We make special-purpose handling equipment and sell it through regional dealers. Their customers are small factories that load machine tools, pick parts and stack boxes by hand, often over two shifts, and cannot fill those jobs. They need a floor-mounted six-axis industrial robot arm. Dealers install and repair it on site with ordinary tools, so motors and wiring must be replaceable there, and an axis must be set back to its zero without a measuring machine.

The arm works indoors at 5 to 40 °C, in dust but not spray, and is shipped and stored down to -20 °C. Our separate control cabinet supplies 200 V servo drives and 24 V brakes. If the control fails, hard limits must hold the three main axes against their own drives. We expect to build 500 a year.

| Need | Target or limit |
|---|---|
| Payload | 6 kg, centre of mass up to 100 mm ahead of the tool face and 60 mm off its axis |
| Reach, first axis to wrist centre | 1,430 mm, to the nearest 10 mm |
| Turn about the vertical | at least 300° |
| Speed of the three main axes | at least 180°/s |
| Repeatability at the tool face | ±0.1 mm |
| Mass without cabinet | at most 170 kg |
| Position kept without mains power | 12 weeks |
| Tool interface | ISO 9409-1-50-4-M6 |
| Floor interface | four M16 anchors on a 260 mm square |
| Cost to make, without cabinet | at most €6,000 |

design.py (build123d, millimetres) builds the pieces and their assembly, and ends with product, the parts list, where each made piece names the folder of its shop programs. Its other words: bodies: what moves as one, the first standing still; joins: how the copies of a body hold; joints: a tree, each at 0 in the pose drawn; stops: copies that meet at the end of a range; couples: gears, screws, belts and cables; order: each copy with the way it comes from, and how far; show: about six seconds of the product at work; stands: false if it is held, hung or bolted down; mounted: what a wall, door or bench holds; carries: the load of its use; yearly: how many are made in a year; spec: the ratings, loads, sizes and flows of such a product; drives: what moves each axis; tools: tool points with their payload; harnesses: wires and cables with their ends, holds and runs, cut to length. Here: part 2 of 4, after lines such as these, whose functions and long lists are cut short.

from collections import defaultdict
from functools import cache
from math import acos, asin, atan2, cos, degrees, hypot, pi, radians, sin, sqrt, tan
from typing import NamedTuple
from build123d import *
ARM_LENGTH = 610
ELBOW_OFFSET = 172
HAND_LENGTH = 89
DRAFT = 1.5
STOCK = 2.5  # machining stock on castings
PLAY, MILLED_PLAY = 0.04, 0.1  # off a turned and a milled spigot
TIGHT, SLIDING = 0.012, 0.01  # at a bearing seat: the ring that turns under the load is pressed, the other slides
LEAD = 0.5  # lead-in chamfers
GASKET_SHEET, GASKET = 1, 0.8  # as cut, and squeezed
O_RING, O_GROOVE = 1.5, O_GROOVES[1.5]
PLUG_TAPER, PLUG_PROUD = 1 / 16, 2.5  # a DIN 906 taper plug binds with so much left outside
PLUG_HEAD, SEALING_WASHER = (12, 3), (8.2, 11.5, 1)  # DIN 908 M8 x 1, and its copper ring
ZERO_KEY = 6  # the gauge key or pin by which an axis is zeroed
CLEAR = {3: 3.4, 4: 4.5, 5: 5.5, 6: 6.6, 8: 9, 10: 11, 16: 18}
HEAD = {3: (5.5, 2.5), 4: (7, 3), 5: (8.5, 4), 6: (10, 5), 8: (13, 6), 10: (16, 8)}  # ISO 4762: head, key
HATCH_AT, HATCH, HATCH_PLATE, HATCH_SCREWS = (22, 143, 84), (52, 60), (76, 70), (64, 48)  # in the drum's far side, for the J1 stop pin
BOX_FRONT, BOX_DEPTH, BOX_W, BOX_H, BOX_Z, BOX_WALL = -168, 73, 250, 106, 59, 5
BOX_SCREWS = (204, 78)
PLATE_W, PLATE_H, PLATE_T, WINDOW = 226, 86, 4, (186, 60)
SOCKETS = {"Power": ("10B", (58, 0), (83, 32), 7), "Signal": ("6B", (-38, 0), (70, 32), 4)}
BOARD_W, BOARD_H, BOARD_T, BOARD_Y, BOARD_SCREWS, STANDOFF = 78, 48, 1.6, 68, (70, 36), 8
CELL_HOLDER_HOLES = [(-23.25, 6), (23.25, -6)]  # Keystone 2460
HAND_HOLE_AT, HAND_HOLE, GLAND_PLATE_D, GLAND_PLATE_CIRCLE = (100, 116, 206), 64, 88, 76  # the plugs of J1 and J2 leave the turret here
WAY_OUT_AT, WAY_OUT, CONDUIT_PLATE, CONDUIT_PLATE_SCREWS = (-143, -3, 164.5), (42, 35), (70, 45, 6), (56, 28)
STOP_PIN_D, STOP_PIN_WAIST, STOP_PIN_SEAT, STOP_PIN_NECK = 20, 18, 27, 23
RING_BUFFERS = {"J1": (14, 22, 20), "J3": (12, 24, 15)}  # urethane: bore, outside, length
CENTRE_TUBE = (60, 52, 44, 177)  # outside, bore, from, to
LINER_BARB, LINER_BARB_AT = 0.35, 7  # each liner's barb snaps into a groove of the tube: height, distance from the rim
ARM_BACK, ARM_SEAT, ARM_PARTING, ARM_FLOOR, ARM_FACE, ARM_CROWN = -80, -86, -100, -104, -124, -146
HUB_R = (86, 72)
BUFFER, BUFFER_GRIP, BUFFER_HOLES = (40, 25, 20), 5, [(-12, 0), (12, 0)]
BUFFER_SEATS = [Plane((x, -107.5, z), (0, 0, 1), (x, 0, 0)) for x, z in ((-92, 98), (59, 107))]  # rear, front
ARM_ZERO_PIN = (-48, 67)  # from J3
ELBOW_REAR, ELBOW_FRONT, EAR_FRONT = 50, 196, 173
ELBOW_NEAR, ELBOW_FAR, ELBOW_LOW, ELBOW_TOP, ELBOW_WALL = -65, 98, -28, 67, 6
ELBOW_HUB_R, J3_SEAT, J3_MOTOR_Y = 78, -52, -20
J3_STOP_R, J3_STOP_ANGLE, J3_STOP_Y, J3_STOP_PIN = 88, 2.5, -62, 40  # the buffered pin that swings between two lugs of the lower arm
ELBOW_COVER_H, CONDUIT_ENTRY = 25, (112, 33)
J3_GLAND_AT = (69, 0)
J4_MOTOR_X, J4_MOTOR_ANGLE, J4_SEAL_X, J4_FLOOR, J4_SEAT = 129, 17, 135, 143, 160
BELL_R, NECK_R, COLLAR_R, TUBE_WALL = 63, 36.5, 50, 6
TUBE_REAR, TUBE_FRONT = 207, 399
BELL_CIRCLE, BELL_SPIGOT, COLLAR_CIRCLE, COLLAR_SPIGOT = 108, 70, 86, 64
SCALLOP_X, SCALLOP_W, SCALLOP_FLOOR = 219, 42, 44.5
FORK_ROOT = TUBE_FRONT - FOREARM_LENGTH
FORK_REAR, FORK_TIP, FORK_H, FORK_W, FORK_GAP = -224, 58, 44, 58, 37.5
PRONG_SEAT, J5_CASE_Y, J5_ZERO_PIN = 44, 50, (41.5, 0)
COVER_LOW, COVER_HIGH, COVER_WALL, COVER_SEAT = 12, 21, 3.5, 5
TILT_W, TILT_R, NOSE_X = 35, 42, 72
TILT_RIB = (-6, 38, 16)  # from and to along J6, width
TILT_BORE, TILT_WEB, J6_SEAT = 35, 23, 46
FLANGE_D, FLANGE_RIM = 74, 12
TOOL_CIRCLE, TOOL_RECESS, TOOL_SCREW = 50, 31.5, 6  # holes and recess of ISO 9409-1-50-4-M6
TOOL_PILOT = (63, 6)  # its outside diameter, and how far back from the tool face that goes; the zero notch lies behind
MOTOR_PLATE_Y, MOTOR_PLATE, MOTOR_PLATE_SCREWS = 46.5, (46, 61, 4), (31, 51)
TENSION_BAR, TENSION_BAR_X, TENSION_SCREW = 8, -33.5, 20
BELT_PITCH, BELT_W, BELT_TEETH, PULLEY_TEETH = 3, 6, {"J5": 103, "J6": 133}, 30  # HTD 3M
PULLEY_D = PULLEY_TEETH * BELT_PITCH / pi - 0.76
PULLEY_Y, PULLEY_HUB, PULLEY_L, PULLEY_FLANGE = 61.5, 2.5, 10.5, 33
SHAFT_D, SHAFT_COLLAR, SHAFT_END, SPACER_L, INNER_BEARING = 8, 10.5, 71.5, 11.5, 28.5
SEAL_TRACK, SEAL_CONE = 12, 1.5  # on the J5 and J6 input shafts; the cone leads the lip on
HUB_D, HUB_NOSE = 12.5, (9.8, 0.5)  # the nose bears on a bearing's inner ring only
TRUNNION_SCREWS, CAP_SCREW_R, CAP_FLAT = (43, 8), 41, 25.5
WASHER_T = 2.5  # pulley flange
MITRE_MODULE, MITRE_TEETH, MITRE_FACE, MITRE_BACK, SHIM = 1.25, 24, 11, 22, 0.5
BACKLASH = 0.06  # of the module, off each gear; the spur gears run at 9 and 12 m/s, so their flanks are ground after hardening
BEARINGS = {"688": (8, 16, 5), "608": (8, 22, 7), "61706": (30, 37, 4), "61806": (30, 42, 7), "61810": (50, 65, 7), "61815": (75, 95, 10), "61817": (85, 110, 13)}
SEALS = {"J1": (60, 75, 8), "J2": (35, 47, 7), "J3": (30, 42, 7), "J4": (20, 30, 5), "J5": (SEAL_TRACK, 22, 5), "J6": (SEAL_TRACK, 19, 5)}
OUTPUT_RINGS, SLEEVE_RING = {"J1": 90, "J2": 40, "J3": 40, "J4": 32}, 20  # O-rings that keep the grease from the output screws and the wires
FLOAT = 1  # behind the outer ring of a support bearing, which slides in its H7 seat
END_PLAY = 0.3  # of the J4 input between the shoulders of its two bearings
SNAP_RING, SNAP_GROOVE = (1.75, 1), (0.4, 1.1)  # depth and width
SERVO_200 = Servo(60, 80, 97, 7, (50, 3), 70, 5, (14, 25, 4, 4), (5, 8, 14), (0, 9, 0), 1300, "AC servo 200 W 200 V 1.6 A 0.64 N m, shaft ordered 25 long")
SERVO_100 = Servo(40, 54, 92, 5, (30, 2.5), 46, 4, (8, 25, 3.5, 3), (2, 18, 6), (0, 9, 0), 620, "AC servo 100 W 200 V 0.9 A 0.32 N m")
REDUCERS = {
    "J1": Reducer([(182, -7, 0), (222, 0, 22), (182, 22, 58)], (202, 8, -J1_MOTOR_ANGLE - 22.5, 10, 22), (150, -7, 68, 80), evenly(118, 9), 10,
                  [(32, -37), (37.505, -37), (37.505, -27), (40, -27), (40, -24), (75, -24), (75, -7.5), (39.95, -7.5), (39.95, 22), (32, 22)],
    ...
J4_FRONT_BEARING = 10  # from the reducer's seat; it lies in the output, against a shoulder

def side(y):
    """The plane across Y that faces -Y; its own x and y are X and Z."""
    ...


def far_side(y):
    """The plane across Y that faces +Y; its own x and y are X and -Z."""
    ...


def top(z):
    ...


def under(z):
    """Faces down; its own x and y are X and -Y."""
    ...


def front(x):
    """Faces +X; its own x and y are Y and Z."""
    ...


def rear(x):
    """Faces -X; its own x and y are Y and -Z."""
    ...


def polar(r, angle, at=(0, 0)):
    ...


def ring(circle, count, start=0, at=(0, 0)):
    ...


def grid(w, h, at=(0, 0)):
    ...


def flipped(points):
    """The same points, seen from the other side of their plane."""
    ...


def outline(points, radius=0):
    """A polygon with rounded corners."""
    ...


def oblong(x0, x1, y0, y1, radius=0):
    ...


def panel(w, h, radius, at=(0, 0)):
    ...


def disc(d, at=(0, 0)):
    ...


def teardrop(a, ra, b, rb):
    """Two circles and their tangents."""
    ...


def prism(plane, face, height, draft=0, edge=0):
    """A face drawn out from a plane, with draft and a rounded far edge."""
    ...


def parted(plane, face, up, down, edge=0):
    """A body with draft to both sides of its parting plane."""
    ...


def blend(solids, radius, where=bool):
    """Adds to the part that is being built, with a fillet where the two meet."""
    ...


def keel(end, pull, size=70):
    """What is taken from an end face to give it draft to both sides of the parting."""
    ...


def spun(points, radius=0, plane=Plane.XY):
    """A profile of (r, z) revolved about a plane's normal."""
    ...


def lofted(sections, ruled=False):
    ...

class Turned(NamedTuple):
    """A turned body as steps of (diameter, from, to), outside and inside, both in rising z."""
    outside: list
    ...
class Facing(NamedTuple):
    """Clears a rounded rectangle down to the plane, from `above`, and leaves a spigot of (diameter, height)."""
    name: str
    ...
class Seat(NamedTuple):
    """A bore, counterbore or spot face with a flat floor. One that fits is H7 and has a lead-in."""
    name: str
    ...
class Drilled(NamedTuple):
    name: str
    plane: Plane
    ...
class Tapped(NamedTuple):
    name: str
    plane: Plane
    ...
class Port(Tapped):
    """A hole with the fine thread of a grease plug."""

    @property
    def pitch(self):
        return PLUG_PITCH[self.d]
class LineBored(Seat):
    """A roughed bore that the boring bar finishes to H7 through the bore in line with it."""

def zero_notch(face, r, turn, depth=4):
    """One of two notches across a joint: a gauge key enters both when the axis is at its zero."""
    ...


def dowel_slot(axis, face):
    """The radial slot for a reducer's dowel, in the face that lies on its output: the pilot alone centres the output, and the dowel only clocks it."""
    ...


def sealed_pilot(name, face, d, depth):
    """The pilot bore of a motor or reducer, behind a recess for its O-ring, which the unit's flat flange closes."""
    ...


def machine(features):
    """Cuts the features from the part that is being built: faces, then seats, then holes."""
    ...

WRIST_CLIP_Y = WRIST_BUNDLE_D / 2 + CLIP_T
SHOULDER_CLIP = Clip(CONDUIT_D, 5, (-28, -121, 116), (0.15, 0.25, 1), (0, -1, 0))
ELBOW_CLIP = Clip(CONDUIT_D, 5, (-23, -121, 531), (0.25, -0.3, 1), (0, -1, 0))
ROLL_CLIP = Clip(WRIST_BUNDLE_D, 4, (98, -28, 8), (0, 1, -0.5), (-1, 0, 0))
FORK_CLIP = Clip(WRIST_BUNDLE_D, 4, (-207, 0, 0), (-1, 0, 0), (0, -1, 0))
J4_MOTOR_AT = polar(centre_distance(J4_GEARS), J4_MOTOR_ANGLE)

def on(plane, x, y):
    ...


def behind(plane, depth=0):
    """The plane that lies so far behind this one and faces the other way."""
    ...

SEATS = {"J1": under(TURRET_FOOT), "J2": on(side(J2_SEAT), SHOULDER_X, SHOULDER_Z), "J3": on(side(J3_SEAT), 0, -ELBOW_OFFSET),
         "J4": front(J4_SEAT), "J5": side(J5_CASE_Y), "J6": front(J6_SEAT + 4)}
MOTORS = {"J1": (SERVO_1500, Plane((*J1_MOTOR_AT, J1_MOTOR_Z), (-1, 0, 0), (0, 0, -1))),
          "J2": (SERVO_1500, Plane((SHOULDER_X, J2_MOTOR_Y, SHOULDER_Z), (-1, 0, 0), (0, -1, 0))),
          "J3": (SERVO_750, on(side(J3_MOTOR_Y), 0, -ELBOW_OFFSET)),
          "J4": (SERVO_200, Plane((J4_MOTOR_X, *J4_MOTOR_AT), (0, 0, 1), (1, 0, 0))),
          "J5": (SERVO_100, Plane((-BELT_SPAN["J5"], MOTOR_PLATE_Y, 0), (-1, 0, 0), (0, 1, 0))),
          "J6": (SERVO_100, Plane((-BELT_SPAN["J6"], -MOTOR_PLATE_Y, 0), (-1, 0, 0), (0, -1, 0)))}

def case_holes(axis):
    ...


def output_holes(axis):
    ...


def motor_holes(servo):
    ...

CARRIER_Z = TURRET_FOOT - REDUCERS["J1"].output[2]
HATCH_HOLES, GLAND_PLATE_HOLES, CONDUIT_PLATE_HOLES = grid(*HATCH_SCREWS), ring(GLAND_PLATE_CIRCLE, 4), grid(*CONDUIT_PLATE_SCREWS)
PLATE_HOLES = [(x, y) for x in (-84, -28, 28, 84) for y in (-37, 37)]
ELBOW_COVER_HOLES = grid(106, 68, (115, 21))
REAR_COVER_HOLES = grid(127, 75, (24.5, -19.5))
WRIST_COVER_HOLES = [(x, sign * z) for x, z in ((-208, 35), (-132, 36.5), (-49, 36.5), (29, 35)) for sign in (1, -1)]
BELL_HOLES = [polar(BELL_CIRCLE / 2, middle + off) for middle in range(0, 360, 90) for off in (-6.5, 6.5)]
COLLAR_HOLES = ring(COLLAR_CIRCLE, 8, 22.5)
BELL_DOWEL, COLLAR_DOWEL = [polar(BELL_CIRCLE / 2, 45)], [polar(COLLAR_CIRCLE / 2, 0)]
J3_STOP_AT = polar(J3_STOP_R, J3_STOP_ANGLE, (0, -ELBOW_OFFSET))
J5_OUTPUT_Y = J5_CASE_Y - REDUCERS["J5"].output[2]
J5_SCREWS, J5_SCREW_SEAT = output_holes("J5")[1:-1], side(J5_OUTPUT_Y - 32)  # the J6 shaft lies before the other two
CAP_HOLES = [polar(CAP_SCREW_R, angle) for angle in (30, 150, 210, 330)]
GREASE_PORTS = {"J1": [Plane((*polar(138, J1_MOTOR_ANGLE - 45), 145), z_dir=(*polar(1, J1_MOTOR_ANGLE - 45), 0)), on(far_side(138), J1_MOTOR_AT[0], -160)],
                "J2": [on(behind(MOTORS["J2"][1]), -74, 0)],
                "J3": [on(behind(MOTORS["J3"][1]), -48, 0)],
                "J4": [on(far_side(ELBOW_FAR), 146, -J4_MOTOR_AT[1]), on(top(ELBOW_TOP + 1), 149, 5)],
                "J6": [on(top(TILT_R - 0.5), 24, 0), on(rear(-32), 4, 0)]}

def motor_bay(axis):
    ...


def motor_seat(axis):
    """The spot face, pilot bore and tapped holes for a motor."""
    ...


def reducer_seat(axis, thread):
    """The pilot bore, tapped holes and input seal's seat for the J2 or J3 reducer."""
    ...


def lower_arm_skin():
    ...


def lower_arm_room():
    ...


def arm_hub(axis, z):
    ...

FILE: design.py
LOWER_ARM_CUTS = [
    *(Facing("buffer seat", on(far_side(ARM_FACE - 1), seat.origin.X, -seat.origin.Z), (*sorted((0, reach)), -32, 32), above=46, corner=10)
      for seat, reach in zip(BUFFER_SEATS, (-22, 44))),
    *(Tapped("buffer screws", seat, 5, 11, BUFFER_HOLES, jig=True) for seat in BUFFER_SEATS),
    zero_notch(far_side(ARM_BACK), HUB_R[0] - 9, 180, 7),
    *arm_hub("J2", 0),
    *arm_hub("J3", ARM_LENGTH),
    Facing("foot of the rear lug", side(ARM_BACK - 12), (-118, -79, 570, 660), above=14, corner=10),
    Drilled("zero pin hole", on(side(ARM_PARTING - 20), 0, ARM_LENGTH), ZERO_KEY, 33, [ARM_ZERO_PIN], reamed=True),
    SHOULDER_CLIP.hole(),
    ELBOW_CLIP.hole(),
]


def make_lower_arm():
    with BuildPart() as arm:
        add(lower_arm_skin())
        add(lower_arm_room(), mode=Mode.SUBTRACT)
        machine(LOWER_ARM_CUTS)
    return arm.part


# ---- elbow housing
def elbow_neck(inset, bevel):
    low = -ELBOW_OFFSET
    return outline([(86 + inset, -20), (88 + inset, -96 - inset), (40, low + 60 - inset), (20, low - 49 + inset),
                    (112 - bevel * 0.7, low - 31 + inset), (146 - bevel, low + 26), (175 - bevel, -76), (178 - bevel, -20)], 12)


@cache
def elbow_housing_skin():
    hub, back = (0, -ELBOW_OFFSET), ELBOW_REAR - STOCK - 2
    box = oblong(back, ELBOW_FRONT - 1, ELBOW_LOW - 2, ELBOW_TOP + 2, 9)
    barrel = [(0, 85), (50, 87), (57, 93), (59, ELBOW_FRONT - 18), (BELL_R + 1, ELBOW_FRONT - 14), (BELL_R + 1, ELBOW_FRONT + 5), (0, ELBOW_FRONT + 5)]
    with BuildPart() as skin:
        loft([side(y) * elbow_neck(inset, bevel) for y, inset, bevel in ((-48, 3, 42), (-24, 1, 2), (0, 0, 0), (34, 1.2, 2), (46, 3, 20))], ruled=True)
        blend(prism(side(0), disc(2 * ELBOW_HUB_R, hub), STOCK - J3_SEAT, DRAFT) + prism(side(0), disc(2 * ELBOW_HUB_R, hub), -10, DRAFT, 6), 5)
        add(parted(side(0), disc(29, J3_STOP_AT), STOCK - J3_STOP_Y, 7))
        add(prism(side(-10), disc(17, (81, -198)), 44, 3, 2))  # small boss
        add(prism(side(-10), oblong(89, 166, -47, -20, 6), 46, DRAFT, 4))  # rib under the side cover
        add(prism(far_side(16), oblong(0, 46, 205, 240, 4), 60, -3), mode=Mode.SUBTRACT)
        add(prism(side(0), box, STOCK - ELBOW_NEAR, DRAFT))
        add(prism(side(0), box, -45, DRAFT, 6))
        add(prism(side(30), oblong(back + 1, EAR_FRONT + 1, ELBOW_LOW - 1, ELBOW_TOP + 1, 8), 30 - ELBOW_FAR, DRAFT, 5))  # gear case
        add(spun(barrel, plane=front(0)) - keel(front(ELBOW_FRONT + STOCK + 1), (0, 1, 0)))
        add(parted(side(0), outline([(158, -50), (158, -92), (186, -92), (188, -50)], 4), 20, 40, 2))  # ledge under the barrel
        add(parted(side(0), outline([(-4, -237), (26, -254), (50, -224), (20, -205)], 5), 50, 7, 2))  # heel
        add(prism(side(J3_SEAT + 16 - STOCK), disc(117, hub), 25, -3), mode=Mode.SUBTRACT)
    return skin.part


@cache
def elbow_housing_room():
    wall, bulkhead = ELBOW_WALL, J4_MOTOR_X - STOCK
    bores = [(0, 120), (10, 120), (10, 145.5), (34, 145.5), (34, 163), (44, 163), (44, 186), (52, 186), (52, 225), (0, 225)]
    with BuildPart() as room:
        add(prism(front(20), oblong(ELBOW_NEAR + 8, ELBOW_FAR - wall, ELBOW_LOW + wall + 1, ELBOW_TOP - wall - 1, 6), bulkhead - 20, edge=3))
        for y, z in flipped(REAR_COVER_HOLES):
            add(prism(front(19), teardrop((y, z), 6, (y + 4 * (y > 0), z + (8 if z > 0 else -8)), 8), ELBOW_REAR), mode=Mode.SUBTRACT)
        for x, z in ELBOW_COVER_HOLES[1:3]:
            add(prism(side(ELBOW_NEAR), oblong(19, x + 7, z - 9, z + 7, 4), -20), mode=Mode.SUBTRACT)
        add(prism(front(ROLL_CLIP.seat.origin.X), oblong(-41, -25, -30, 5, 3), 30), mode=Mode.SUBTRACT)  # post of the clip
        add(prism(side(ELBOW_NEAR + 12), oblong(73, bulkhead - 1, -18, 57, 8), 40))  # side window
        add(prism(side(26), outline([(97, -15), (97, -104), (80, -122), (98, -176), (112, -160), (142, -78), (142, -66), (124, -60), (124, -15)], 6), 54))  # neck
        add(spun(bores, plane=front(0)))
    return room.part


J4_MOTOR_FACE = behind(MOTORS["J4"][1])
ELBOW_HOUSING_CUTS = [
    Facing("side cover face", side(ELBOW_NEAR), (25, 220, -50, 90)),
    Tapped("side cover screws", side(ELBOW_NEAR), 5, 11, ELBOW_COVER_HOLES),
    Seat("J3 reducer face", SEATS["J3"], 2 * ELBOW_HUB_R, 0, above=14),
    Seat("J3 stop seat", side(J3_STOP_Y), 30, 0, [J3_STOP_AT], above=4),
    Drilled("J3 stop pin", side(J3_STOP_Y), RING_BUFFERS["J3"][0], J3_STOP_PIN - RING_BUFFERS["J3"][2], [J3_STOP_AT], reamed=True),
    # the pin through the arm's ear enters here when J3 stands 90 degrees up
    Drilled("zero pin hole", SEATS["J3"], ZERO_KEY, 14, [(ARM_ZERO_PIN[1], -ARM_ZERO_PIN[0])], reamed=True),
    *motor_seat("J3"),
    *reducer_seat("J3", 16),
    Facing("front face", front(ELBOW_FRONT), (-85, 85, -85, 85)),
    Seat("J4 bearing seat", front(ELBOW_FRONT), BEARINGS["61817"][1], BEARINGS["61817"][2] + FLOAT, fit=True),
    zero_notch(front(ELBOW_FRONT), BELL_R - 5, 90),
    Seat("J4 reducer face", front(ELBOW_FRONT), 95, ELBOW_FRONT - J4_SEAT),
    *sealed_pilot("J4 reducer", SEATS["J4"], REDUCERS["J4"].steps[0][0], J4_SEAT - J4_FLOOR),
    Seat("J4 input bearing seat", front(J4_FLOOR), BEARINGS["61806"][1], BEARINGS["61806"][2] + END_PLAY, fit=True),
    Seat("relief for its inner ring", front(J4_FLOOR), BEARINGS["61806"][1] - 3, J4_FLOOR - J4_SEAL_X),
    Seat("sleeve seal seat", front(J4_SEAL_X), *SEALS["J4"][1:], fit=True),
    Seat("sleeve passage", SEATS["J4"], 24, 35),
    Tapped("J4 reducer screws", SEATS["J4"], 4, 10, case_holes("J4"), jig=True),
    Facing("rear cover face", rear(ELBOW_REAR), (-90, 120, -90, 50)),
    Tapped("rear cover screws", rear(ELBOW_REAR), 5, 11, REAR_COVER_HOLES),
    Facing("J4 motor face", J4_MOTOR_FACE, (-32.5, 32.5, -32.5, 32.5), above=4, corner=10),
    *sealed_pilot("J4 motor", J4_MOTOR_FACE, SERVO_200.pilot[0], 26.5),
    Seat("pinion screw room", J4_MOTOR_FACE, 22, 29.5),
    Tapped("J4 motor screws", J4_MOTOR_FACE, 5, 9, motor_holes(SERVO_200), drilled=10.5, jig=True),
    Tapped("gland, M25 x 1.5", under(ELBOW_LOW - 2), 25, 12, [J3_GLAND_AT], jig=True),
    Port("grease port", GREASE_PORTS["J4"][0], 8, 11, drilled=20, jig=True),
    Port("grease outlet", GREASE_PORTS["J4"][1], 8, 11, above=2, drilled=38, jig=True),
    ROLL_CLIP.hole(),
]


def make_elbow_housing():
    with BuildPart() as elbow:
        add(elbow_housing_skin())
        add([elbow_housing_room(), motor_bay("J3")], mode=Mode.SUBTRACT)
        machine(ELBOW_HOUSING_CUTS)
    return elbow.part


# ---- elbow covers: the joint face is z = 0
def elbow_cover_outline(back=0, ahead=0, low=0, radius=9):
    return oblong(ELBOW_REAR - 1 + back, ELBOW_FRONT - 2 - ahead, ELBOW_LOW + low, ELBOW_TOP - back, radius)


def core_print(face):
    """The slab by which a cover's core lies in the mould."""
    return prism(top(-STOCK), face, -15, 5)


@cache
def elbow_cover_skin(wall=0):
    levels = ((-STOCK - bool(wall), 0, 0, 0), (13 - wall / 2, 0.5, 0.5, 0.5), (ELBOW_COVER_H - wall, 2, 10, 4))
    with BuildPart() as body:
        loft([top(z) * elbow_cover_outline(*(inset + wall for inset in insets), 9 - wall / 2) for z, *insets in levels], ruled=True)
        fillet(body.faces().sort_by(Axis.Z)[-1].edges(), 3)
    return body.part


@cache
def elbow_cover_room():
    with BuildPart() as room:
        add(elbow_cover_skin(4.5))
        for x, z in ELBOW_COVER_HOLES:
            add(prism(top(-5), teardrop((x, z), 8, (x - 12 * (x < 100), z + (10 if z > 0 else -12)), 16), 30, -2), mode=Mode.SUBTRACT)
        add(prism(top(ELBOW_COVER_H - 9), disc(42, CONDUIT_ENTRY), 9, -10), mode=Mode.SUBTRACT)
        add(core_print(elbow_cover_outline(3, 3, 3)))
    return room.part


ELBOW_COVER_SEAT = 15
ELBOW_COVER_CUTS = [
    Facing("joint face", under(0), (25, 220, -90, 50)),
    Seat("counterbores", top(ELBOW_COVER_SEAT), 11, 0, ELBOW_COVER_HOLES, above=11),
    Drilled("screw holes", top(ELBOW_COVER_SEAT), CLEAR[5], ELBOW_COVER_SEAT + 0.5, ELBOW_COVER_HOLES),
    Tapped("conduit gland, M32 x 1.5", top(ELBOW_COVER_H), 32, 13, [CONDUIT_ENTRY]),
]


def make_elbow_cover():
    with BuildPart() as cover:
        add(elbow_cover_skin())
        add(elbow_cover_room(), mode=Mode.SUBTRACT)
        machine(ELBOW_COVER_CUTS)
    return cover.part


def rear_cover_outline(inset=0):
    return oblong(ELBOW_NEAR + 1 + inset, ELBOW_FAR - 1 - inset, -ELBOW_TOP + 1 + inset, -ELBOW_LOW - 1 - inset, 9 - inset / 2)


DOME_AT = flipped([J4_MOTOR_AT])[0]  # over the J4 encoder


@cache
def rear_cover_skin():
    with BuildPart() as skin:
        add(prism(top(-STOCK), rear_cover_outline(), 8 + STOCK, 2, 3))
        add(prism(top(4), disc(76, DOME_AT), 20, 4, 9))
    return skin.part


@cache
def rear_cover_room():
    with BuildPart() as room:
        add(prism(top(-STOCK - 1), disc(68, DOME_AT), 20.5 + STOCK, 4, 5))
        add(prism(top(-STOCK - 1), oblong(-54, 40, -48, 9, 8), 4.5 + STOCK, 4, 2))
        add(core_print(rear_cover_outline(3)))
    return room.part


REAR_COVER_SEAT = 6
REAR_COVER_CUTS = [
    Facing("joint face", under(0), (-90, 120, -50, 90)),
    Seat("room for the J4 brake", under(0), 72, 2.5, [J4_MOTOR_AT]),
    Seat("spot faces", top(REAR_COVER_SEAT), 11, 0, REAR_COVER_HOLES, above=3),
    Drilled("screw holes", top(REAR_COVER_SEAT), CLEAR[5], REAR_COVER_SEAT + 0.5, REAR_COVER_HOLES),
]


def make_rear_cover():
    with BuildPart() as cover:
        add(rear_cover_skin())
        add(rear_cover_room(), mode=Mode.SUBTRACT)
        machine(REAR_COVER_CUTS)
    return cover.part


# ---- forearm tube
@cache
def forearm_tube_skin():
    profile = [(TUBE_REAR - 10, 0), (TUBE_REAR - 10, BELL_R - 1), (SCALLOP_X, BELL_R - 1), (250, 58), (294, 41), (320, NECK_R), (TUBE_FRONT - 19, NECK_R),
               (TUBE_FRONT - 16, COLLAR_R), (TUBE_FRONT + 5, COLLAR_R), (TUBE_FRONT + 5, 0)]
    with BuildPart() as skin:
        with BuildSketch() as sketch:
            add(outline(profile))
            fillet(sketch.vertices().filter_by_position(Axis.X, 240, 330), 70)
            fillet(sketch.vertices().filter_by_position(Axis.X, TUBE_FRONT - 20, TUBE_FRONT - 15), 2)
        revolve(axis=Axis.X)
        add([keel(end, (0, 0, 1)) for end in (rear(TUBE_REAR - 8), front(TUBE_FRONT + STOCK + 1))], mode=Mode.SUBTRACT)
    return skin.part


@cache
def forearm_tube_room():
    r = NECK_R - TUBE_WALL - 1
    return spun([(0, 170), (r - 2, 170), (r - 2, 216), (38, 226), (38, 270), (r, 305), (r, 435), (0, 435)], plane=front(0))


def radial(r, turn):
    """A plane along J4 that faces away from it."""
    return Plane((0, *polar(r, turn)), (1, 0, 0), (0, *polar(1, turn)))


COLLAR_SEAT = 9
FOREARM_TUBE_CUTS = [
    Facing("bell face", rear(TUBE_REAR), (-80, 80, -80, 80), above=12, spigot=(BELL_SPIGOT - MILLED_PLAY, 4)),
    Drilled("bell screws", rear(TUBE_REAR), CLEAR[6], SCALLOP_X - TUBE_REAR + 1, BELL_HOLES),
    Drilled("bell dowel", rear(TUBE_REAR), 5, 7, flipped(BELL_DOWEL), reamed=True),
    Facing("collar face", front(TUBE_FRONT), (-70, 70, -70, 70)),
    Seat("fork pilot", front(TUBE_FRONT), COLLAR_SPIGOT, 5, fit=True),
    Drilled("collar screws", front(TUBE_FRONT), CLEAR[6], 18, COLLAR_HOLES),
    Drilled("collar dowel", front(TUBE_FRONT), 5, 7, COLLAR_DOWEL, reamed=True),
    *(Facing("scallop", radial(SCALLOP_FLOOR, turn), (SCALLOP_X, 300, -SCALLOP_W / 2, SCALLOP_W / 2), 22, 5.5, fillet=4) for turn in range(0, 360, 90)),
    *(Facing("screw notch", radial(34, turn), (TUBE_FRONT - 22, TUBE_FRONT - COLLAR_SEAT, *span), 17, 3) for turn in range(0, 360, 90) for span in ((8.3, 24.6), (-24.6, -8.3))),
]


def make_forearm_tube():
    with BuildPart() as tube:
        add(forearm_tube_skin())
        add(forearm_tube_room(), mode=Mode.SUBTRACT)
        machine(FOREARM_TUBE_CUTS)
    return tube.part


# ---- wrist fork and its covers
TENSION_BAR_HOLES = [(TENSION_BAR_X, sign * MOTOR_PLATE_SCREWS[1] / 2) for sign in (1, -1)]
LEDGE_HOLES = grid(*MOTOR_PLATE_SCREWS) + TENSION_BAR_HOLES


def fork_outline(inset=0):
    half = [(FORK_REAR + inset, FORK_H - 16 - inset / 4), (FORK_REAR + 8 + inset * 0.6, FORK_H - inset),
            (35 - inset / 2, FORK_H - inset), (FORK_TIP - inset, 16 - inset / 3)]
    return outline(half + flipped(half)[::-1], 12 - inset)


@cache
def wrist_fork_skin():
    collar = [(0, FORK_ROOT - 10), (COLLAR_R, FORK_ROOT - 10), (COLLAR_R, FORK_REAR - 1), (38, FORK_REAR + 14), (0, FORK_REAR + 14)]
    with BuildPart() as skin:
        add(parted(side(0), fork_outline(), FORK_W + STOCK, FORK_W + STOCK))
        add(spun(collar, plane=front(0)) - keel(rear(FORK_ROOT - 7.5), (0, 1, 0)))
    return skin.part


@cache
def wrist_fork_room():
    """Two cores: the motor room, and the opening between the prongs, bevelled so that the flange clears it at both ends of J5's range."""
    half = [(-214, 37), (-103, 37), (-88, 22), (-81, 8)]
    gap = [(-75, 10), (-83, 25), (-116, 62), (FORK_TIP + 25, 62)]
    with BuildPart() as motors:
        add(prism(side(85), outline(half + flipped(half)[::-1], 5), 170))
        for x, z in WRIST_COVER_HOLES[:4]:
            for face in (side(-40), far_side(40)):
                add(prism(face, teardrop((x, z), 5, (x - 3 * (x < -200), z * 1.2), 8), 50), mode=Mode.SUBTRACT)
        for axis in ("J5", "J6"):
            for x, z in LEDGE_HOLES:
                add(prism(MOTORS[axis][1].offset(STOCK), teardrop((x, z), 4.3, (x, z * 1.6), 7), -13), mode=Mode.SUBTRACT)
        add(prism(side(WRIST_CLIP_Y), oblong(-220, -200, -40, -5, 3), -10), mode=Mode.SUBTRACT)  # post of the clip
        add(prism(front(FORK_ROOT - 35), disc(40), 35 - 214 - FORK_ROOT + 0.5))
    with BuildPart() as opening:
        add(prism(side(FORK_GAP), outline(gap + flipped(gap)[::-1], 6), 2 * FORK_GAP))
        add(prism(side(85), disc(50), 170))
    return [motors.part, opening.part]


def wrist_fork_pockets():
    return [prism(face, oblong(-72, -42, -25, 25, 6), 20, -3) for face in (side(-43), far_side(43))]


PRONG = FORK_W - FORK_GAP
WRIST_FORK_CUTS = [
    Facing("root face", rear(FORK_ROOT), (-68, 68, -68, 68), above=12, spigot=(COLLAR_SPIGOT - MILLED_PLAY, 4)),
    Tapped("collar screws", rear(FORK_ROOT), 6, 13, COLLAR_HOLES),
    Drilled("collar dowel", rear(FORK_ROOT), 5, 6, flipped(COLLAR_DOWEL), reamed=True),
    *(cut for axis, face in (("J6", side(-FORK_W)), ("J5", far_side(FORK_W))) for cut in (
        Facing("cover face", face, (-245, 80, -62, 62)),
        Tapped("cover screws", face, 4, 10, WRIST_COVER_HOLES),
        Facing("motor plate seat", MOTORS[axis][1], (-42, 27, -31.2, 31.2), above=12, corner=5),
        Tapped("motor plate screws", MOTORS[axis][1], 3, 8, LEDGE_HOLES, drilled=12))),
    Seat("J5 reducer seat", far_side(FORK_W), REDUCERS["J5"].steps[0][0], PRONG + 1, fit=True),
    Tapped("bearing cap screws", far_side(FORK_W), 4, 12, CAP_HOLES),
    Seat("trunnion bearing seat, undersize", side(-FORK_W), BEARINGS["61810"][1] - 0.4, PRONG + 1, fit=True),
    LineBored("trunnion bearing seat", far_side(-FORK_GAP), BEARINGS["61810"][1], PRONG + 1),
    Port("plug over the zero pin hole", side(-FORK_W), 8, 10, [J5_ZERO_PIN], drilled=12),
    Drilled("zero pin hole", side(-FORK_W), ZERO_KEY, PRONG + 1, [J5_ZERO_PIN], reamed=True),
    FORK_CLIP.hole(12),
]


def make_wrist_fork():
    with BuildPart() as fork:
        add(wrist_fork_skin())
        add(wrist_fork_room() + wrist_fork_pockets(), mode=Mode.SUBTRACT)
        machine(WRIST_FORK_CUTS)
    return fork.part

@cache
def wrist_cover_skin(wall=0):
    """A low tray with a raised panel over the belt; with a wall, the room inside it. The joint face is z = 0."""
    low, high, bottom = COVER_LOW - wall, COVER_HIGH - wall, -STOCK - bool(wall)
    levels = ((bottom - 1, 0), (high - 3, 0.8), (high + 1, 4))
    with BuildPart() as body:
        loft([top(low - 2) * teardrop((-131 + wall, 0), 58, (6 - wall, 0), 58), top(high) * teardrop((-126, 0), 48, (-28, 0), 48)])
        add(prism(top(bottom), oblong(-240, 80, -70, 70), low - bottom))
        add(lofted([top(z) * fork_outline(1.5 + wall + inset) for z, inset in levels], ruled=True), mode=Mode.INTERSECT)
    return body.part


@cache
def wrist_cover_room():
    with BuildPart() as room:
        add(wrist_cover_skin(COVER_WALL))
        for at in WRIST_COVER_HOLES:
            add(prism(top(-5), disc(14, at), 30, -8), mode=Mode.SUBTRACT)
        add(core_print(fork_outline(4)))
    return room.part


WRIST_COVER_CUTS = [
    Facing("joint face", under(0), (-250, 85, -65, 65)),
    *(Facing("screw notch", top(COVER_SEAT), (x - 4.5, x + 4.5, *sorted((z - 4.5 * z / abs(z), z * 1.4))), above=17, corner=4) for x, z in WRIST_COVER_HOLES),
    Drilled("screw holes", top(COVER_SEAT), CLEAR[4], COVER_SEAT + 0.5, WRIST_COVER_HOLES),
]


def make_wrist_cover():
    with BuildPart() as cover:
        add(wrist_cover_skin())
        add(wrist_cover_room(), mode=Mode.SUBTRACT)
        machine(WRIST_COVER_CUTS)
    return cover.part


# ---- tilt housing
@cache
def tilt_housing_skin():
    nose = [(0, -8), (TILT_R - 5, -6), (TILT_R, 0), (TILT_R, 56), (34, NOSE_X + 5), (0, NOSE_X + 5)]
    with BuildPart() as skin:
        add(spun(nose, plane=front(0)) - keel(front(NOSE_X + STOCK + 0.5), (0, 1, 0)))
        add(prism(side(TILT_W + STOCK), oblong(-50, 90, -50, 50), 2 * (TILT_W + STOCK)), mode=Mode.INTERSECT)
        add(parted(side(0), teardrop((0, 0), 33, (30, 0), 22), TILT_W + STOCK, TILT_W + STOCK, 2))
        add(parted(side(0), oblong(*TILT_RIB[:2], -FORK_H - 1, -25, 2), TILT_RIB[2] / 2, TILT_RIB[2] / 2, 1))  # rib underneath
    return skin.part


@cache
def tilt_housing_room():
    r = TILT_BORE / 2 - STOCK
    with BuildPart() as room:
        add(prism(side(-62), disc(2 * r), -62 - TILT_WEB + STOCK, edge=3))
        add(spun([(0, 0), (r - 1, 0), (r - 1, J6_SEAT + STOCK), (28, J6_SEAT + STOCK), (28, 100), (0, 100)], plane=front(0)))
    return room.part


TILT_HOUSING_CUTS = [
    Facing("nose", front(NOSE_X), (-58, 58, -58, 58)),
    Seat("J6 reducer seat", front(NOSE_X), REDUCERS["J6"].steps[0][0], NOSE_X - J6_SEAT, fit=True),
    zero_notch(front(NOSE_X), FLANGE_D / 2 - 4.5, 90),
    Seat("gear room", front(J6_SEAT), TILT_BORE - 1, J6_SEAT - 4),
    Tapped("J6 reducer screws", front(J6_SEAT), 3, 7, case_holes("J6"), jig=True),
    Facing("trunnion face", side(-TILT_W), (-55, 92, -55, 55)),
    Seat("pilot of trunnion and J5 output", side(-TILT_W), TILT_BORE, TILT_W + J5_OUTPUT_Y + 1, fit=True),
    Seat("counterbores", J5_SCREW_SEAT, HEAD[5][0] + 1, 0, J5_SCREWS, above=TILT_W),
    Tapped("trunnion screws", side(-TILT_W), 3, 8, ring(*TRUNNION_SCREWS)),
    Drilled("zero pin hole", side(-TILT_W), ZERO_KEY, 6, [J5_ZERO_PIN], reamed=True),
    Facing("reducer side", far_side(TILT_W), (-55, 92, -55, 55)),
    Seat("J5 output face", far_side(TILT_W), REDUCERS["J5"].steps[0][0] + 2, TILT_W - J5_OUTPUT_Y),
    Drilled("J5 output screws", far_side(J5_OUTPUT_Y), CLEAR[5], J5_OUTPUT_Y - J5_SCREW_SEAT.origin.Y + 1, J5_SCREWS),
    dowel_slot("J5", far_side(J5_OUTPUT_Y)),
    *(Port("grease port", port, 8, 10, above=2, drilled=deep, jig=True) for port, deep in zip(GREASE_PORTS["J6"], (27, 17))),
]


def make_tilt_housing():
    with BuildPart() as housing:
        add(tilt_housing_skin())
        add(tilt_housing_room(), mode=Mode.SUBTRACT)
        machine(TILT_HOUSING_CUTS)
    return housing.part


# ================================================================ turned pieces, all about z
def gear_outline(module, teeth):
    """Involute teeth of 20 degrees, one of them on +x."""
    pitch = module * teeth / 2
    base, root, tip = pitch * cos(radians(20)), pitch - 1.25 * module, pitch + module
    radii = [max(base, root) + (tip - max(base, root)) * k / 3 for k in range(4)]
    rising, falling = ([polar(r, sign * half_tooth(r, module, teeth)) for r in radii] for sign in (-1, 1))
    foot = half_tooth(radii[0], module, teeth)
    with BuildLine() as tooth:
        Spline(*rising)
        ThreePointArc(rising[-1], (tip, 0), falling[-1])
        Spline(*falling)
        if root < base:
            Line(polar(root, -foot), rising[0])
            Line(polar(root, foot), falling[0])
        ThreePointArc(polar(root, foot), polar(root, 180 / teeth), polar(root, 360 / teeth - foot))
    return Face(Wire([edge.rotate(Axis.Z, 360 * k / teeth) for k in range(teeth) for edge in tooth.edges()]))


def half_tooth(r, module, teeth):
    """Half the angle that an involute tooth takes up at radius r."""
    pressure, here = radians(20), acos(min(1, module * teeth / 2 * cos(radians(20)) / r))
    return degrees((pi / 2 - BACKLASH) / teeth + tan(pressure) - pressure - tan(here) + here)


KEY_DEPTHS = {2: (1.2, 1), 5: (3, 2.3), 6: (3.5, 2.8)}  # DIN 6885: in the shaft, in the hub


def keyway(bore, width):
    return prism(top(-100), oblong(0, bore / 2 + KEY_DEPTHS[width][1], -width / 2, width / 2), 200)


def key_floor(shaft, width, start, length):
    """The floor of a keyseat on +x of a shaft, about the key's middle."""
    return Plane((shaft / 2 - KEY_DEPTHS[width][0], 0, start + length / 2), (0, 0, 1), (1, 0, 0))


def key_outline(width, length):
    return teardrop(((width - length) / 2, 0), width / 2, ((length - width) / 2, 0), width / 2)


def keyseat(shaft, width, start, length):
    return prism(key_floor(shaft, width, start, length), key_outline(width, length), width)


def make_turned(blank, cuts=()):
    with BuildPart() as piece:
        revolve(blank.section, Axis.Z)
        for d, start, end in blank.grooves:
            add(prism(top(start), disc(d), end - start), mode=Mode.SUBTRACT)
        machine(cuts)
    return piece.part


def centre_tube_blank():
    d, bore, low, high = CENTRE_TUBE
    collar = CARRIER_Z - O_GROOVE[1]
    groove, near, far = bore + 2 * (LINER_BARB + 0.15), LINER_BARB_AT - 0.5, LINER_BARB_AT + 2
    return Turned([(d + 0.08, low, collar), (d + 5, collar, collar + 3), (d, collar + 3, high)], [(bore, low, high)], 1,
                  [(groove, low + near, low + far), (groove, high - far, high - near)])


def make_centre_tube():
    return make_turned(centre_tube_blank())


TUBE_LINER = Turned([(CENTRE_TUBE[1] - 0.4, -10, -9.5), (CENTRE_TUBE[1] + 2 * LINER_BARB, -LINER_BARB_AT - 0.5, -LINER_BARB_AT),
                     (CENTRE_TUBE[1] + 0.1, -LINER_BARB_AT, 0), (CENTRE_TUBE[0] - 2, 0, 5)],
                    [(CENTRE_TUBE[1] - 8, -10, 5)], 1.5)  # keeps the wires off the tube's rims
STOP_PIN = Turned([(STOP_PIN_D - 0.02, -STOP_PIN_SEAT, 2), (STOP_PIN_WAIST, 5, STOP_PIN_NECK),
                   (RING_BUFFERS["J1"][0], STOP_PIN_NECK, STOP_PIN_NECK + RING_BUFFERS["J1"][2])])
STOP_PIN_CUTS = [Tapped("draw bolt", under(-STOP_PIN_SEAT), 8, 16, drilled=18, jig=True)]
J3_PIN = Turned([(RING_BUFFERS["J3"][0] + TIGHT, 0, J3_STOP_PIN)])


def make_tube_liner():
    return make_turned(TUBE_LINER)


def make_stop_pin():
    return make_turned(STOP_PIN, STOP_PIN_CUTS)


def make_j3_stop_pin():
    return make_turned(J3_PIN)


J4_OUTPUT = J4_SEAT + REDUCERS["J4"].output[2]
ROLL_WEB, SLEEVE_HEAD, SLEEVE_END = J4_OUTPUT + 8, 28, J4_OUTPUT + 4.5  # the sleeve's head is shut in between reducer and shaft
SLEEVE_PLAY = 0.3  # before that head, so that the shaft seats on the reducer alone
ROLL_BORES = [(REDUCERS["J4"].output[0], J4_OUTPUT - 2, J4_OUTPUT), (OUTPUT_RINGS["J4"] + 2 * O_RING, J4_OUTPUT, J4_OUTPUT + O_GROOVE[1]),
              (SLEEVE_HEAD, J4_OUTPUT + O_GROOVE[1], SLEEVE_END + SLEEVE_PLAY), (SLEEVE_RING + 2 * O_RING, SLEEVE_END + SLEEVE_PLAY, SLEEVE_END + O_GROOVE[1]),
              (18, SLEEVE_END + O_GROOVE[1], ROLL_WEB), (BELL_SPIGOT, ROLL_WEB, TUBE_REAR)]
ROLL_SHAFT = Turned([(BEARINGS["61817"][0] + TIGHT, J4_OUTPUT - 2, ELBOW_FRONT), (91, ELBOW_FRONT, ELBOW_FRONT + 1.5), (2 * BELL_R, ELBOW_FRONT + 1.5, TUBE_REAR)], ROLL_BORES)
ROLL_SHAFT_CUTS = [Tapped("bell screws", top(TUBE_REAR), 6, 12, BELL_HOLES),
                   Drilled("bell dowel", top(TUBE_REAR), 5, 6, BELL_DOWEL, reamed=True),
                   Drilled("output screws", top(ROLL_WEB), CLEAR[5], 9, output_holes("J4")),
                   dowel_slot("J4", under(J4_OUTPUT)),
                   zero_notch(under(ELBOW_FRONT + 1.5), BELL_R - 5, -90)]
SLEEVE_START, SLEEVE_SEAT = J4_MOTOR_X - 3, J4_SEAT + J4_FRONT_BEARING + BEARINGS["61706"][2] + 1
SLEEVE_NOSE, SLEEVE_CONE = 18, 3  # it enters the J4 seal against the lip, which this cone leads on (ISO 6194-1)
WIRE_SLEEVE = Turned([(SLEEVE_NOSE, SLEEVE_START, SLEEVE_START + LEAD), (SEALS["J4"][0], SLEEVE_START + SLEEVE_CONE, SLEEVE_SEAT),
                      (REDUCERS["J4"].output[3] + 0.02, SLEEVE_SEAT, J4_OUTPUT), (SLEEVE_HEAD - 0.2, J4_OUTPUT, SLEEVE_END)],
                     [(16, SLEEVE_START, SLEEVE_END)], 0.4)


def make_roll_shaft():
    return make_turned(ROLL_SHAFT, ROLL_SHAFT_CUTS)


def make_wire_sleeve():
    return make_turned(WIRE_SLEEVE)


# ---- wrist, but for the tool flange
SMALL_OD, SMALL_W = BEARINGS["688"][1:]
LIP, MOUTH = 1.5, INNER_BEARING - 3  # the shoulder behind a shaft's bearings, and the open end of the J6 bores
J5_BEARING, J5_CAP_FACE = PULLEY_Y - BEARINGS["608"][2], FORK_W + 4
J5_HUB = [J5_CASE_Y - z for _, z in REDUCERS["J5"].input[:0:-2]]  # the wave generator's inner and outer face
J5_PILOT_BEARING, J5_CASE_SCREW_SEAT = J5_HUB[0] - SPACER_L - SMALL_W, J5_CASE_Y - REDUCERS["J5"].case_screws[4]
J6_CASE_X = SEATS["J6"].origin.X
J6_HUB_END, J6_OUTPUT = J6_CASE_X + REDUCERS["J6"].input[-1][1], J6_CASE_X + REDUCERS["J6"].output[2]
TRUNNION_HEAD = PRONG_SEAT + BEARINGS["61810"][2]
RUN = 0.1  # between a reducer's case and its output, on the diameter


def bearing_housing(outside, size, first, beyond=()):
    """The bearings slide in from the gear's side, as far as the shoulder that takes its thrust; a snap ring before the first one shuts them in,
    with 0.1 of end play. Beyond: the steps of the bore behind that shoulder, if it is more than a lip."""
    d, start, end = BEARINGS[size][1], outside[0][1], outside[-1][2]
    beyond = beyond or [(round(0.87 * d), end - LIP, end)]
    return Turned(outside, [(d + SLIDING, start, beyond[0][1]), *beyond], 0.3, [(d + 2 * SNAP_GROOVE[0], first - SNAP_GROOVE[1], first)])


# A lip seal keeps each gear room's grease from the belts: that of J5 is backed by the snap ring, that of J6 by a step in the trunnion.
J6_SHOULDER = INNER_BEARING + BEARINGS["608"][2]
SEAL_BACKS = {"J5": J5_BEARING - SNAP_RING[1], "J6": J6_SHOULDER + 1 + SEALS["J6"][2]}
BEARING_CAP = bearing_housing([(REDUCERS["J5"].output[0] + RUN - 2 * PLAY, J5_CASE_Y - 1.5, J5_CASE_Y), (REDUCERS["J5"].steps[0][0] - 0.4, J5_CASE_Y, FORK_W),
                               (2 * CAP_SCREW_R + 9, FORK_W, J5_CAP_FACE), (30, J5_CAP_FACE, PULLEY_Y + LIP)], "608", J5_BEARING)
CAP_PORTS, CAP_PORT_SEAT = ring(44, 2), J5_CAP_FACE - PLUG_HEAD[1] - SEALING_WASHER[2]
BEARING_CAP_CUTS = [*(Facing("flat", top(J5_CASE_SCREW_SEAT), (-50, 50, *sorted((sign * CAP_FLAT, sign * 50))), corner=10) for sign in (1, -1)),
                    Seat("counterbores", top(J5_CASE_SCREW_SEAT), 6, 0, [hole for hole in case_holes("J5") if abs(hole[1]) < CAP_FLAT], above=6),
                    Drilled("reducer screws", top(J5_CASE_SCREW_SEAT), CLEAR[3], J5_CASE_SCREW_SEAT - J5_CASE_Y + 1, case_holes("J5")),
                    Drilled("fork screws", top(J5_CAP_FACE), CLEAR[4], 4.5, CAP_HOLES),
                    Seat("plug seats", top(CAP_PORT_SEAT), PLUG_HEAD[0] + 1, 0, CAP_PORTS, above=6),
                    Port("grease ports", top(CAP_PORT_SEAT), 8, 12, CAP_PORTS, jig=True)]
TRUNNION = bearing_housing([(TILT_BORE - PLAY, MOUTH, TILT_W), (BEARINGS["61810"][0] + TIGHT, TILT_W, TRUNNION_HEAD), (54, TRUNNION_HEAD, FORK_W),
                            (24, FORK_W, PULLEY_Y + LIP)], "608", INNER_BEARING,
                           [(SEALS["J6"][1], J6_SHOULDER, SEAL_BACKS["J6"]), (SMALL_OD + SLIDING, SEAL_BACKS["J6"], PULLEY_Y + LIP)])
TRUNNION_CUTS = [Drilled("screw holes", top(FORK_W), CLEAR[3], FORK_W - TILT_W + 1, ring(*TRUNNION_SCREWS), jig=True)]
BEARING_CARRIER = bearing_housing([(24, MOUTH, J6_SEAT), (REDUCERS["J6"].steps[0][0] - PLAY, J6_SEAT, J6_CASE_X), (24, J6_CASE_X, J6_CASE_X + LIP)], "688", INNER_BEARING)
BEARING_CARRIER_CUTS = [Drilled("screw holes", top(J6_CASE_X), CLEAR[3], 5, case_holes("J6"), jig=True),
                        Drilled("grease ways", top(J6_CASE_X), CLEAR[3], 5, ring(30, 4), jig=True)]
SHAFT_SPACER = Turned([(SHAFT_COLLAR, 0, SPACER_L)], [(8.2, 0, SPACER_L)], 0.2)
GEAR_SPACER = Turned([(SEAL_TRACK, MITRE_BACK + SHIM, INNER_BEARING)], [(8.2, MITRE_BACK + SHIM, INNER_BEARING)], 0.2)


def make_bearing_cap():
    return make_turned(BEARING_CAP, BEARING_CAP_CUTS)


def make_trunnion():
    return make_turned(TRUNNION, TRUNNION_CUTS)


def make_bearing_carrier():
    return make_turned(BEARING_CARRIER, BEARING_CARRIER_CUTS)


def make_shaft_spacer():
    return make_turned(SHAFT_SPACER)


def make_gear_spacer():
    return make_turned(GEAR_SPACER)


class Shaft(NamedTuple):
    """A wrist shaft, with a keyed end on each side of its collar and bearing seats. A screw in each end draws what sits there against the collar."""
    steps: list
    keys: tuple

    @property
    def blank(self):
        return Turned(self.steps, [], 0.3)

    @property
    def cuts(self):
        ends = under(self.steps[0][1]), top(self.steps[-1][2])
        return [Tapped("end screw", end, 3, 8, jig=True) for end in ends]


SMALL_KEY, PULLEY_KEY, MITRE_KEY = SERVO_100.key[::2], MOTOR_PLATE_Y + SERVO_100.key[1], MITRE_FACE + 3
KEYED_END, JOURNAL = SHAFT_D - 0.01, SHAFT_D + TIGHT / 2
BEND_SHAFT = Shaft([(KEYED_END, J5_PILOT_BEARING + 0.5, J5_HUB[1]), (SEAL_TRACK, J5_HUB[1], J5_BEARING - 0.5 - SEAL_CONE), (SHAFT_COLLAR, J5_BEARING - 0.5, J5_BEARING),
                    (JOURNAL, J5_BEARING, PULLEY_Y), (KEYED_END, PULLEY_Y, SHAFT_END)], (J5_HUB[0] + 0.5, PULLEY_KEY))
CROSS_SHAFT = Shaft([(KEYED_END, MITRE_FACE + 0.5, INNER_BEARING), (JOURNAL, INNER_BEARING, J6_SHOULDER), (SEAL_TRACK, J6_SHOULDER, SEAL_BACKS["J6"]),
                     (SHAFT_COLLAR, SEAL_BACKS["J6"] + SEAL_CONE, PULLEY_Y - SMALL_W), (JOURNAL, PULLEY_Y - SMALL_W, PULLEY_Y), (KEYED_END, PULLEY_Y, SHAFT_END)], (MITRE_KEY, PULLEY_KEY))
TOOL_SHAFT = Shaft([(KEYED_END, MITRE_FACE + 0.5, MITRE_BACK + SHIM), (SHAFT_COLLAR, MITRE_BACK + SHIM, INNER_BEARING),
                    (JOURNAL, INNER_BEARING, J6_CASE_X), (KEYED_END, J6_CASE_X, J6_HUB_END - 0.5)], (MITRE_KEY, J6_CASE_X + 3.5))


def make_shaft(shaft):
    with BuildPart() as piece:
        revolve(shaft.blank.section, Axis.Z)
        add([keyseat(SHAFT_D, SMALL_KEY[0], start, SMALL_KEY[1]) for start in shaft.keys], mode=Mode.SUBTRACT)
        machine(shaft.cuts)
    return piece.part


def make_bend_shaft():
    return make_shaft(BEND_SHAFT)


def make_cross_shaft():
    return make_shaft(CROSS_SHAFT)


def make_tool_shaft():
    return make_shaft(TOOL_SHAFT)


PULLEY = Turned([(HUB_NOSE[0], 0, HUB_NOSE[1]), (HUB_D, HUB_NOSE[1], PULLEY_HUB), (PULLEY_FLANGE, PULLEY_HUB, PULLEY_HUB + 1), (PULLEY_D, PULLEY_HUB + 1, PULLEY_L)], [(SHAFT_D, 0, PULLEY_L)], 0.3)
GROOVE_DEPTH, GROOVE_R, GROOVE_FLARE, GROOVE_TIP = 1.22, 0.93, 8, 0.3  # HTD 3M: depth, radius at the root, flank angle, radius at the tip
COUNTERSINK = 2.24  # ISO 10642 head, in diameters
PULLEY_DISC = Turned([(PULLEY_FLANGE, 0, WASHER_T)], [], 0.3)


def groove_flank():
    """The +y side of the belt groove on +x: where its root meets the flank, the flank the tip's radius, and that the rim."""
    root, along, across = Vector(PULLEY_D / 2 - GROOVE_DEPTH + GROOVE_R, 0), Vector(polar(1, GROOVE_FLARE)), Vector(polar(1, GROOVE_FLARE + 90))
    start = root + across * (GROOVE_R + GROOVE_TIP)
    tip = start + along * (sqrt((PULLEY_D / 2 - GROOVE_TIP) ** 2 - start.dot(across) ** 2) - start.dot(along))
    return [(p.X, p.Y) for p in (root + across * GROOVE_R, tip - across * GROOVE_TIP, tip.normalized() * PULLEY_D / 2)]


def make_pulley():
    flanks = groove_flank(), flipped(groove_flank())
    with BuildSketch() as groove:
        with BuildLine():
            ThreePointArc(flanks[0][0], (PULLEY_D / 2 - GROOVE_DEPTH, 0), flanks[1][0])
            for (foot, shoulder, rim), sign in zip(flanks, (1, -1)):
                Line(foot, shoulder)
                RadiusArc(shoulder, rim, -sign * GROOVE_TIP)
            Polyline(flanks[0][2], (PULLEY_D / 2 + 2, 0), flanks[1][2])
        make_face()
    with BuildPart() as pulley:
        revolve(PULLEY.section, Axis.Z)
        tooth_gap = prism(top(PULLEY.outside[-1][1]), groove.face(), PULLEY_L)
        with PolarLocations(0, PULLEY_TEETH):
            add(tooth_gap, mode=Mode.SUBTRACT)
        add(keyway(SHAFT_D, SMALL_KEY[0]), mode=Mode.SUBTRACT)
    return pulley.part


def make_end_washer(d, t, screw):
    with BuildPart() as washer:
        revolve(Turned([(d, 0, t)], [], 0.3).section, Axis.Z)
        with Locations(top(t)):
            CounterSinkHole(CLEAR[screw] / 2, COUNTERSINK * screw / 2, counter_sink_angle=90)
    return washer.part


def make_pulley_flange():
    return make_end_washer(PULLEY_FLANGE, WASHER_T, 3)


FLANGE_SEAT, FLANGE_PORT = J6_OUTPUT + 3, Port("grease port", top(HAND_LENGTH - 6 - PLUG_PROUD), 10, 7, jig=True)
TOOL_FLANGE = Turned([(58, J6_OUTPUT - 2, HAND_LENGTH - FLANGE_RIM), (FLANGE_D, HAND_LENGTH - FLANGE_RIM, HAND_LENGTH - TOOL_PILOT[1]),
                      (TOOL_PILOT[0], HAND_LENGTH - TOOL_PILOT[1], HAND_LENGTH)],
                     [(REDUCERS["J6"].output[0], J6_OUTPUT - 2, J6_OUTPUT), (FLANGE_PORT.core, J6_OUTPUT, FLANGE_PORT.plane.origin.Z),
                      (FLANGE_PORT.d + 1.5, FLANGE_PORT.plane.origin.Z, HAND_LENGTH - 6), (TOOL_RECESS, HAND_LENGTH - 6, HAND_LENGTH)])
TOOL_FLANGE_CUTS = [Seat("counterbores", top(FLANGE_SEAT), 8, 0, output_holes("J6"), above=5),
                    Drilled("output screws", top(FLANGE_SEAT), CLEAR[4], 6.5, output_holes("J6")),
                    Tapped("tool screws", top(HAND_LENGTH), TOOL_SCREW, 9, ring(TOOL_CIRCLE, 4, 45), drilled=11),
                    Drilled("tool dowel", top(HAND_LENGTH), TOOL_SCREW, 8, [polar(TOOL_CIRCLE / 2, 90)], reamed=True),
                    dowel_slot("J6", under(J6_OUTPUT)),
                    zero_notch(under(HAND_LENGTH - FLANGE_RIM), FLANGE_D / 2 - 4.5, -90),
                    FLANGE_PORT]


def make_tool_flange():
    return make_turned(TOOL_FLANGE, TOOL_FLANGE_CUTS)


# ================================================================ sheet pieces, tension bar and board, all
SOCKET_HOLES = [hole for _, at, holes, _ in SOCKETS.values() for hole in grid(*holes, at)]
CONNECTOR_PLATE_CUTS = [Tapped("socket screws", top(PLATE_T), 4, PLATE_T + 2, SOCKET_HOLES, jig=True)]
CONDUIT_PLATE_CUTS = [Tapped("conduit gland, M32 x 1.5", top(CONDUIT_PLATE[2]), 32, CONDUIT_PLATE[2] + 3.5, jig=True)]
MOTOR_PLATE_CUTS = [Tapped("motor screws", top(MOTOR_PLATE[2]), 4, MOTOR_PLATE[2] + 2, motor_holes(SERVO_100), jig=True)]


def insert_outline(socket, more=0, radius=2):
    length, width = SOCKETS[socket][2][0] / 2 - 9 + more, 17 + more
    return oblong(-length, length, -width, width, radius)


def connector_plate_flat():
    with BuildSketch() as flat:
        RectangleRounded(PLATE_W, PLATE_H, 4)
        add([Pos(*at) * insert_outline(name, 0.5) for name, (_, at, *_) in SOCKETS.items()], mode=Mode.SUBTRACT)
        with Locations(*PLATE_HOLES):
            Circle(CLEAR[4] / 2, mode=Mode.SUBTRACT)
    return flat.face()


def motor_plate_flat():
    with BuildSketch() as flat:
        RectangleRounded(*MOTOR_PLATE[:2], 5)
        Circle(SERVO_100.pilot[0] / 2 + 0.1, mode=Mode.SUBTRACT)
        with Locations(*grid(*MOTOR_PLATE_SCREWS)):
            SlotOverall(CLEAR[3] + 3, CLEAR[3], mode=Mode.SUBTRACT)
    return flat.face()


def pierced(outer, holes, *openings):
    """A small cover or its gasket, for M4 screws."""
    with BuildSketch() as flat:
        add(outer)
        add([*openings, *(disc(CLEAR[4], hole) for hole in holes)], mode=Mode.SUBTRACT)
    return flat.face()


def hatch_cover_flat():
    """The weep hole at the sill drains the cup under the turret."""
    return pierced(panel(*HATCH_PLATE, 5), HATCH_HOLES, disc(6, (0, HATCH[1] / 2 - 2)))


def gland_plate_flat(opening=40.3):
    return pierced(disc(GLAND_PLATE_D), GLAND_PLATE_HOLES, disc(opening))


def gland_gasket_flat():
    return gland_plate_flat(HAND_HOLE)


def conduit_plate_flat(*opening):
    return pierced(panel(*CONDUIT_PLATE[:2], 4), CONDUIT_PLATE_HOLES, *opening)


def conduit_gasket_flat():
    return conduit_plate_flat(panel(*WAY_OUT, 3))


def gasket_flat(outer, inner, holes, screw):
    with BuildSketch() as flat:
        add(outer)
        add(inner, mode=Mode.SUBTRACT)
        with Locations(*holes):
            Circle(screw + 3.3)
        add(outer, mode=Mode.INTERSECT)
        with Locations(*holes):
            Circle(CLEAR[screw] / 2, mode=Mode.SUBTRACT)
    return flat.face()


def plate_gasket_flat():
    return gasket_flat(*(oblong(-w / 2, w / 2, -h / 2, h / 2, 4) for w, h in ((PLATE_W, PLATE_H), WINDOW)), PLATE_HOLES, 4)


def box_gasket_flat():
    return gasket_flat(*(oblong(inset - BOX_W / 2, BOX_W / 2 - inset, inset - BOX_H / 2, BOX_H / 2 - inset, 11 - inset) for inset in (0.5, 7)), grid(*BOX_SCREWS), 6)


def elbow_gasket_flat():
    return gasket_flat(elbow_cover_outline(1, 1, 1), oblong(66, 140, -17, 58, 6), ELBOW_COVER_HOLES, 5)


def rear_gasket_flat():
    return gasket_flat(rear_cover_outline(), rear_cover_outline(6), REAR_COVER_HOLES, 5)


def wrist_gasket_flat():
    return gasket_flat(fork_outline(1.5), fork_outline(6), WRIST_COVER_HOLES, 4)


def make_sheet(flat, thickness, cuts=()):
    with BuildPart() as sheet:
        extrude(flat, thickness, dir=(0, 0, 1))
        machine(cuts)
    return sheet.part


def make_connector_plate():
    return make_sheet(connector_plate_flat(), PLATE_T, CONNECTOR_PLATE_CUTS)


def make_motor_plate():
    return make_sheet(motor_plate_flat(), MOTOR_PLATE[2], MOTOR_PLATE_CUTS)


TENSION_FACE = on(rear(TENSION_BAR_X - TENSION_BAR / 2), 0, -3.5)
TENSION_BAR_CUTS = [Drilled("screw holes", top(TENSION_BAR), CLEAR[3], TENSION_BAR + 1, TENSION_BAR_HOLES), Tapped("tension screw", TENSION_FACE, 3, TENSION_BAR + 2)]


def make_tension_bar():
    with BuildPart() as bar:
        with Locations((TENSION_BAR_X, 0, TENSION_BAR / 2)):
            Box(TENSION_BAR, MOTOR_PLATE[1], TENSION_BAR)
        machine(TENSION_BAR_CUTS)
    return bar.part


def make_plate_gasket():
    return make_sheet(plate_gasket_flat(), GASKET_SHEET)


def make_box_gasket():
    return make_sheet(box_gasket_flat(), GASKET_SHEET)


def make_elbow_gasket():
    return make_sheet(elbow_gasket_flat(), GASKET_SHEET)


def make_rear_gasket():
    return make_sheet(rear_gasket_flat(), GASKET_SHEET)


def make_wrist_gasket():
    return make_sheet(wrist_gasket_flat(), GASKET_SHEET)


def make_hatch_cover():
    return make_sheet(hatch_cover_flat(), PLATE_T)


def make_gland_plate():
    return make_sheet(gland_plate_flat(), PLATE_T)


def make_gland_gasket():
    return make_sheet(gland_gasket_flat(), GASKET_SHEET)


def make_conduit_plate():
    return make_sheet(conduit_plate_flat(), CONDUIT_PLATE[2], CONDUIT_PLATE_CUTS)


def make_conduit_gasket():
    return make_sheet(conduit_gasket_flat(), GASKET_SHEET)


def make_battery_board():
    with BuildPart() as board:
        with BuildSketch():
            Rectangle(BOARD_W, BOARD_H)
            with Locations(*grid(*BOARD_SCREWS)):
                Circle(1.6, mode=Mode.SUBTRACT)
            with Locations(*CELL_HOLDER_HOLES):
                Circle(1.3, mode=Mode.SUBTRACT)
        extrude(amount=BOARD_T)
    return board.part


# ================================================================ bought units
def servo_section(servo, flange=False):
    """The square frame with its corners turned off; behind the flange they are relieved for the screws."""
    with BuildSketch() as section:
        Rectangle(servo.square, servo.square)
        Circle(servo.corner / 2 if flange else servo.circle / 2, mode=Mode.INTERSECT)
        with Locations(*(motor_holes(servo) if flange else ring(servo.circle, 4, 45))):
            Circle(CLEAR[servo.screw] / 2 if flange else HEAD[servo.screw][0] / 2 + 1, mode=Mode.SUBTRACT)
    return section.face()
